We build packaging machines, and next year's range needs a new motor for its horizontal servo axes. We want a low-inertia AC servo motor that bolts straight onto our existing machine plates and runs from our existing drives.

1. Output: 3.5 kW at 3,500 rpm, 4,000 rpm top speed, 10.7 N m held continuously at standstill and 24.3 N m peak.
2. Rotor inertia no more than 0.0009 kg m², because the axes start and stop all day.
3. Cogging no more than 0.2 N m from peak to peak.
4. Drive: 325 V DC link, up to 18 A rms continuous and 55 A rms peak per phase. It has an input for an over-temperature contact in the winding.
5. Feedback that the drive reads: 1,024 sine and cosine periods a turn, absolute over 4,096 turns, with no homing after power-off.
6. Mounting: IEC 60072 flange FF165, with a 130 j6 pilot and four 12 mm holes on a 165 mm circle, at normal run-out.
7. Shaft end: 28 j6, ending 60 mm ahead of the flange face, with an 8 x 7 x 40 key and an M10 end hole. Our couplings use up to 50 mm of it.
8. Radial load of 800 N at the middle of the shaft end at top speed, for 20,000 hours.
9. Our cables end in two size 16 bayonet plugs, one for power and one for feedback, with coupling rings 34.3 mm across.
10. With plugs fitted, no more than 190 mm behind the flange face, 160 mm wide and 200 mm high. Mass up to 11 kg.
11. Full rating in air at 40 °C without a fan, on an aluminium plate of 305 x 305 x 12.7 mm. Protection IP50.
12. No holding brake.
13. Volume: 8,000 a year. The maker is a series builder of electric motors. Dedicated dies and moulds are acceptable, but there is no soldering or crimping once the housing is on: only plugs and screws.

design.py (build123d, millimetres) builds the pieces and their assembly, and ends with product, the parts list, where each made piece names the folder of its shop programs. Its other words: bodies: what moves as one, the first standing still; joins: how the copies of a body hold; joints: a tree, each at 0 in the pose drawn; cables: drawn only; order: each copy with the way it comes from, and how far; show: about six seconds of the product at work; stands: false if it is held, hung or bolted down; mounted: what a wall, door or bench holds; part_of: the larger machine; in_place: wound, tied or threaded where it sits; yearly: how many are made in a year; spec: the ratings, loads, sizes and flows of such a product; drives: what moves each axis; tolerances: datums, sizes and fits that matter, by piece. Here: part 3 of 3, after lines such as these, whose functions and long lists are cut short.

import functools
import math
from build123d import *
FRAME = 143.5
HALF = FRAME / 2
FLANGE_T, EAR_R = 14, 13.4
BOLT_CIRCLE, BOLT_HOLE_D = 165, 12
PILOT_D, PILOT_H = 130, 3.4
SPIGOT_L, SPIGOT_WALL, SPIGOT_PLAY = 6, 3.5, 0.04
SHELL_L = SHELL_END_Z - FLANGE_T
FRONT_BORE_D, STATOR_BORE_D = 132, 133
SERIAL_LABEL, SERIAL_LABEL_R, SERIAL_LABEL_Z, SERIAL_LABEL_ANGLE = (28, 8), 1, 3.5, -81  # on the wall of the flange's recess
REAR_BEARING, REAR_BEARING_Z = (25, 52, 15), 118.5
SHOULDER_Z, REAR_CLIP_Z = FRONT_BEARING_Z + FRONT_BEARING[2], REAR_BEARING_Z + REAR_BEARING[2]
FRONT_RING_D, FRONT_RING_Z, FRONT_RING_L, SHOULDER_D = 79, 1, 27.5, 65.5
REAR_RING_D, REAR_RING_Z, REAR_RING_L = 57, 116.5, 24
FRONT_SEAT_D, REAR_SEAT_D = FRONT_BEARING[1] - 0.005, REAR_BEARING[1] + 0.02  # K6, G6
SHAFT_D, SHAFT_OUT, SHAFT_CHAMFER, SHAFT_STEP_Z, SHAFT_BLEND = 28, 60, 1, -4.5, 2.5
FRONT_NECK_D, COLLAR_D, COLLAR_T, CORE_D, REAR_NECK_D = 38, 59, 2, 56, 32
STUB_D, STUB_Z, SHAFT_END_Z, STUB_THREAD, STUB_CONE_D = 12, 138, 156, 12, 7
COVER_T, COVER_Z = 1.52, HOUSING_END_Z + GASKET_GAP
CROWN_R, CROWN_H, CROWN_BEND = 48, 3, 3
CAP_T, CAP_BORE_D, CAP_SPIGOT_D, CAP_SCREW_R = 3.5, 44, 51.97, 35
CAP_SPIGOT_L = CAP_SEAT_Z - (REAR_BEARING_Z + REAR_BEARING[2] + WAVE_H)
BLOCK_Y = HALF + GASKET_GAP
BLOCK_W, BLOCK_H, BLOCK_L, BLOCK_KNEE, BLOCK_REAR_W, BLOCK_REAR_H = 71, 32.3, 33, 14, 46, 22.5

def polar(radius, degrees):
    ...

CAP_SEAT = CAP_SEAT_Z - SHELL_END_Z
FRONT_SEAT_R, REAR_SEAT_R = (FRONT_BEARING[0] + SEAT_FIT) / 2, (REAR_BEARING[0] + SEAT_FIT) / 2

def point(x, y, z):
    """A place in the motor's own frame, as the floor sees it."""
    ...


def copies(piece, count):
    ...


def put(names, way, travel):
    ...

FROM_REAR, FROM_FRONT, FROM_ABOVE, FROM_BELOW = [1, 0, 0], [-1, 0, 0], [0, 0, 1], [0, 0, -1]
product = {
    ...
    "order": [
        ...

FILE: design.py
        # the block is wired and tested on the bench; its three plugs and the earth lug drop through the pad's window
        {"group": "block", "steps": [
            {"put": ["Connector block-1"]}, put(copies("Receptacle gasket", 2), FROM_FRONT, 10),
            put(["Power receptacle-1", "Power insert-1", *copies("Power contact", 4)], FROM_FRONT, 20),
            put(["Feedback receptacle-1", "Feedback insert-1", *copies("Feedback contact", 17)], FROM_FRONT, 20),
            put(copies("Receptacle screw, thread lock", 8), FROM_FRONT, 25)]},
        put("Block gasket-1", FROM_ABOVE, 10),
        put("@block", FROM_ABOVE, 10),
        put(copies("Block screw, thread lock", 3), FROM_ABOVE, 40),
        put(["Phase plug-1", "Sensor plug-1"], FROM_REAR, 50),
        put("Earth lug-1", FROM_REAR, 25),
        put("Earth washer-1", FROM_REAR, 25),
        put("Earth screw-1", FROM_REAR, 30),
        # direct current in two phases locks the rotor, and the encoder stores its angle to the poles
        {"put": ["Encoder plug-1"], "path": [[0, 0, 8], [20, 0, 0]]},
        put("Cover gasket-1", FROM_REAR, 10),
        put("Rear cover-1", FROM_REAR, 10),
        put(copies("Cover screw, thread lock", 8), FROM_REAR, 15),
        put("Warning label-1", [0, -1, 0], 5),
        put("Warning label-2", [0, 1, 0], 5),
        {"put": ["Serial label-1"], "path": [[0, *polar(-3, SERIAL_LABEL_ANGLE)], [-15, 0, 0]]},
        put("Output key-1", FROM_BELOW, 10),
    ],
    "show": [
        {"move": {"shaft": 90}, "seconds": 0.7},
        {"move": {"shaft": 180}, "seconds": 0.7},
        {"move": {"shaft": 1260}, "seconds": 2.4},
        {"move": {"shaft": 0}, "seconds": 2.2},
    ],
    # the bearing seats, the journals, the stator's seat, and the lengths that set the wave spring's room
    "tolerances": {
        "Front end bell": {"general": "ISO 2768-mK", "datums": [[0, (PILOT_D / 2 + HALF) / 2, 0], [0, PILOT_D / 2, -PILOT_H / 2]],
                           "features": [{"at": [0, PILOT_D / 2, -PILOT_H / 2], "size": [-0.011, 0.014]},
                                        {"at": [0, (FRONT_BORE_D - SPIGOT_PLAY) / 2, FLANGE_T + SPIGOT_L - 1], "size": "js6"},
                                        {"at": [0, HALF - 1, FLANGE_T], "place": 0.05}]},
        "Front bearing ring": {"general": "ISO 2768-mK", "datums": [[0, (FRONT_RING_D + FRONT_SEAT_D) / 4, 0], [0, FRONT_SEAT_D / 2, FRONT_RING_L / 2]],
                               "features": [{"at": [0, FRONT_SEAT_D / 2, FRONT_RING_L / 2], "size": "JS6"},
                                            {"at": [0, SHOULDER_D / 2 + 1, SHOULDER_Z - FRONT_RING_Z], "place": 0.05}]},
        "Shell": {"general": "ISO 2768-mK", "datums": [[0, HALF - 2, 0], [0, STATOR_BORE_D / 2, SHELL_L / 2]],
                  "features": [{"at": [0, STATOR_BORE_D / 2, SHELL_L / 2], "size": "H7"}, {"at": [0, FRONT_BORE_D / 2, SPIGOT_L], "size": "H7"},
                               {"at": [0, HALF - 2, SHELL_L], "place": 0.05}]},
        "Rear housing": {"general": "ISO 2768-mK", "datums": [[0, 2 - HALF, 0], [0, (STATOR_BORE_D - SPIGOT_PLAY) / 2, 1 - SPIGOT_L]],
                         "features": [{"at": [0, (STATOR_BORE_D - SPIGOT_PLAY) / 2, 1 - SPIGOT_L], "size": "js6"},
                                      {"at": [0, -CAP_SCREW_R, CAP_SEAT], "place": 0.05}]},
        "Rear bearing ring": {"general": "ISO 2768-mK", "datums": [[0, (REAR_RING_D + REAR_SEAT_D) / 4, REAR_RING_L], [0, REAR_SEAT_D / 2, REAR_RING_L / 2]],
                              "features": [{"at": [0, REAR_SEAT_D / 2, REAR_RING_L / 2], "size": "JS6"}]},
        "Bearing cap": {"general": "ISO 2768-mK", "datums": [[0, CAP_SCREW_R, 0], [0, CAP_SPIGOT_D / 2, -CAP_SPIGOT_L / 2]],
                        "features": [{"at": [0, CAP_SPIGOT_D / 2, -CAP_SPIGOT_L / 2], "size": "js7"},
                                     {"at": [0, (CAP_SPIGOT_D + CAP_BORE_D) / 4, -CAP_SPIGOT_L], "place": 0.05}]},
        "Shaft": {"general": "ISO 2768-mK", "datums": [[0, FRONT_NECK_D / 2 - 1, SHOULDER_Z], [0, FRONT_SEAT_R, SHOULDER_Z - 10]],
                  "features": [{"at": [0, SHAFT_D / 2, -SHAFT_OUT / 2], "size": [-0.004, 0.009]},
                               {"at": [0, FRONT_SEAT_R, SHOULDER_Z - 10], "size": [-0.008, 0.001]},
                               {"at": [0, REAR_SEAT_R, REAR_CLIP_Z - 5], "size": [-0.008, 0.001]},
                               {"at": [0, STUB_D / 2, SHAFT_END_Z - 5], "size": "h6"},
                               {"at": [0, REAR_NECK_D / 2 - 1, REAR_BEARING_Z], "place": 0.1}]},
    },
    "stands": False,
    "mounted": ["Front end bell-1"],
    "part_of": "servo axis of a packaging machine, machine tool or robot",
    "spec": {
        "size": [SHAFT_OUT + COVER_Z + COVER_T + CROWN_H, FRAME, HALF + BLOCK_Y + BLOCK_H],
        "grams": 9800,
        "volts": 230, "watts": 3500, "ip": 50, "rpm": 4000,
        "celsius": [0, 110],  # from a cold start to the shell at rated output, on an aluminium plate of 305 x 305 x 12.7 in air of 40
        "mates": [["Front end bell-1", f"PCD {BOLT_CIRCLE}"], ["Shaft-1", "M10"]],
        "loads": [{"on": "Shaft-1", "newtons": 800, "way": [0, 0, -1], "at": point(0, 0, -SHAFT_OUT / 2)},
                  {"joint": "shaft", "newton_metres": 24.3}],
    },
}
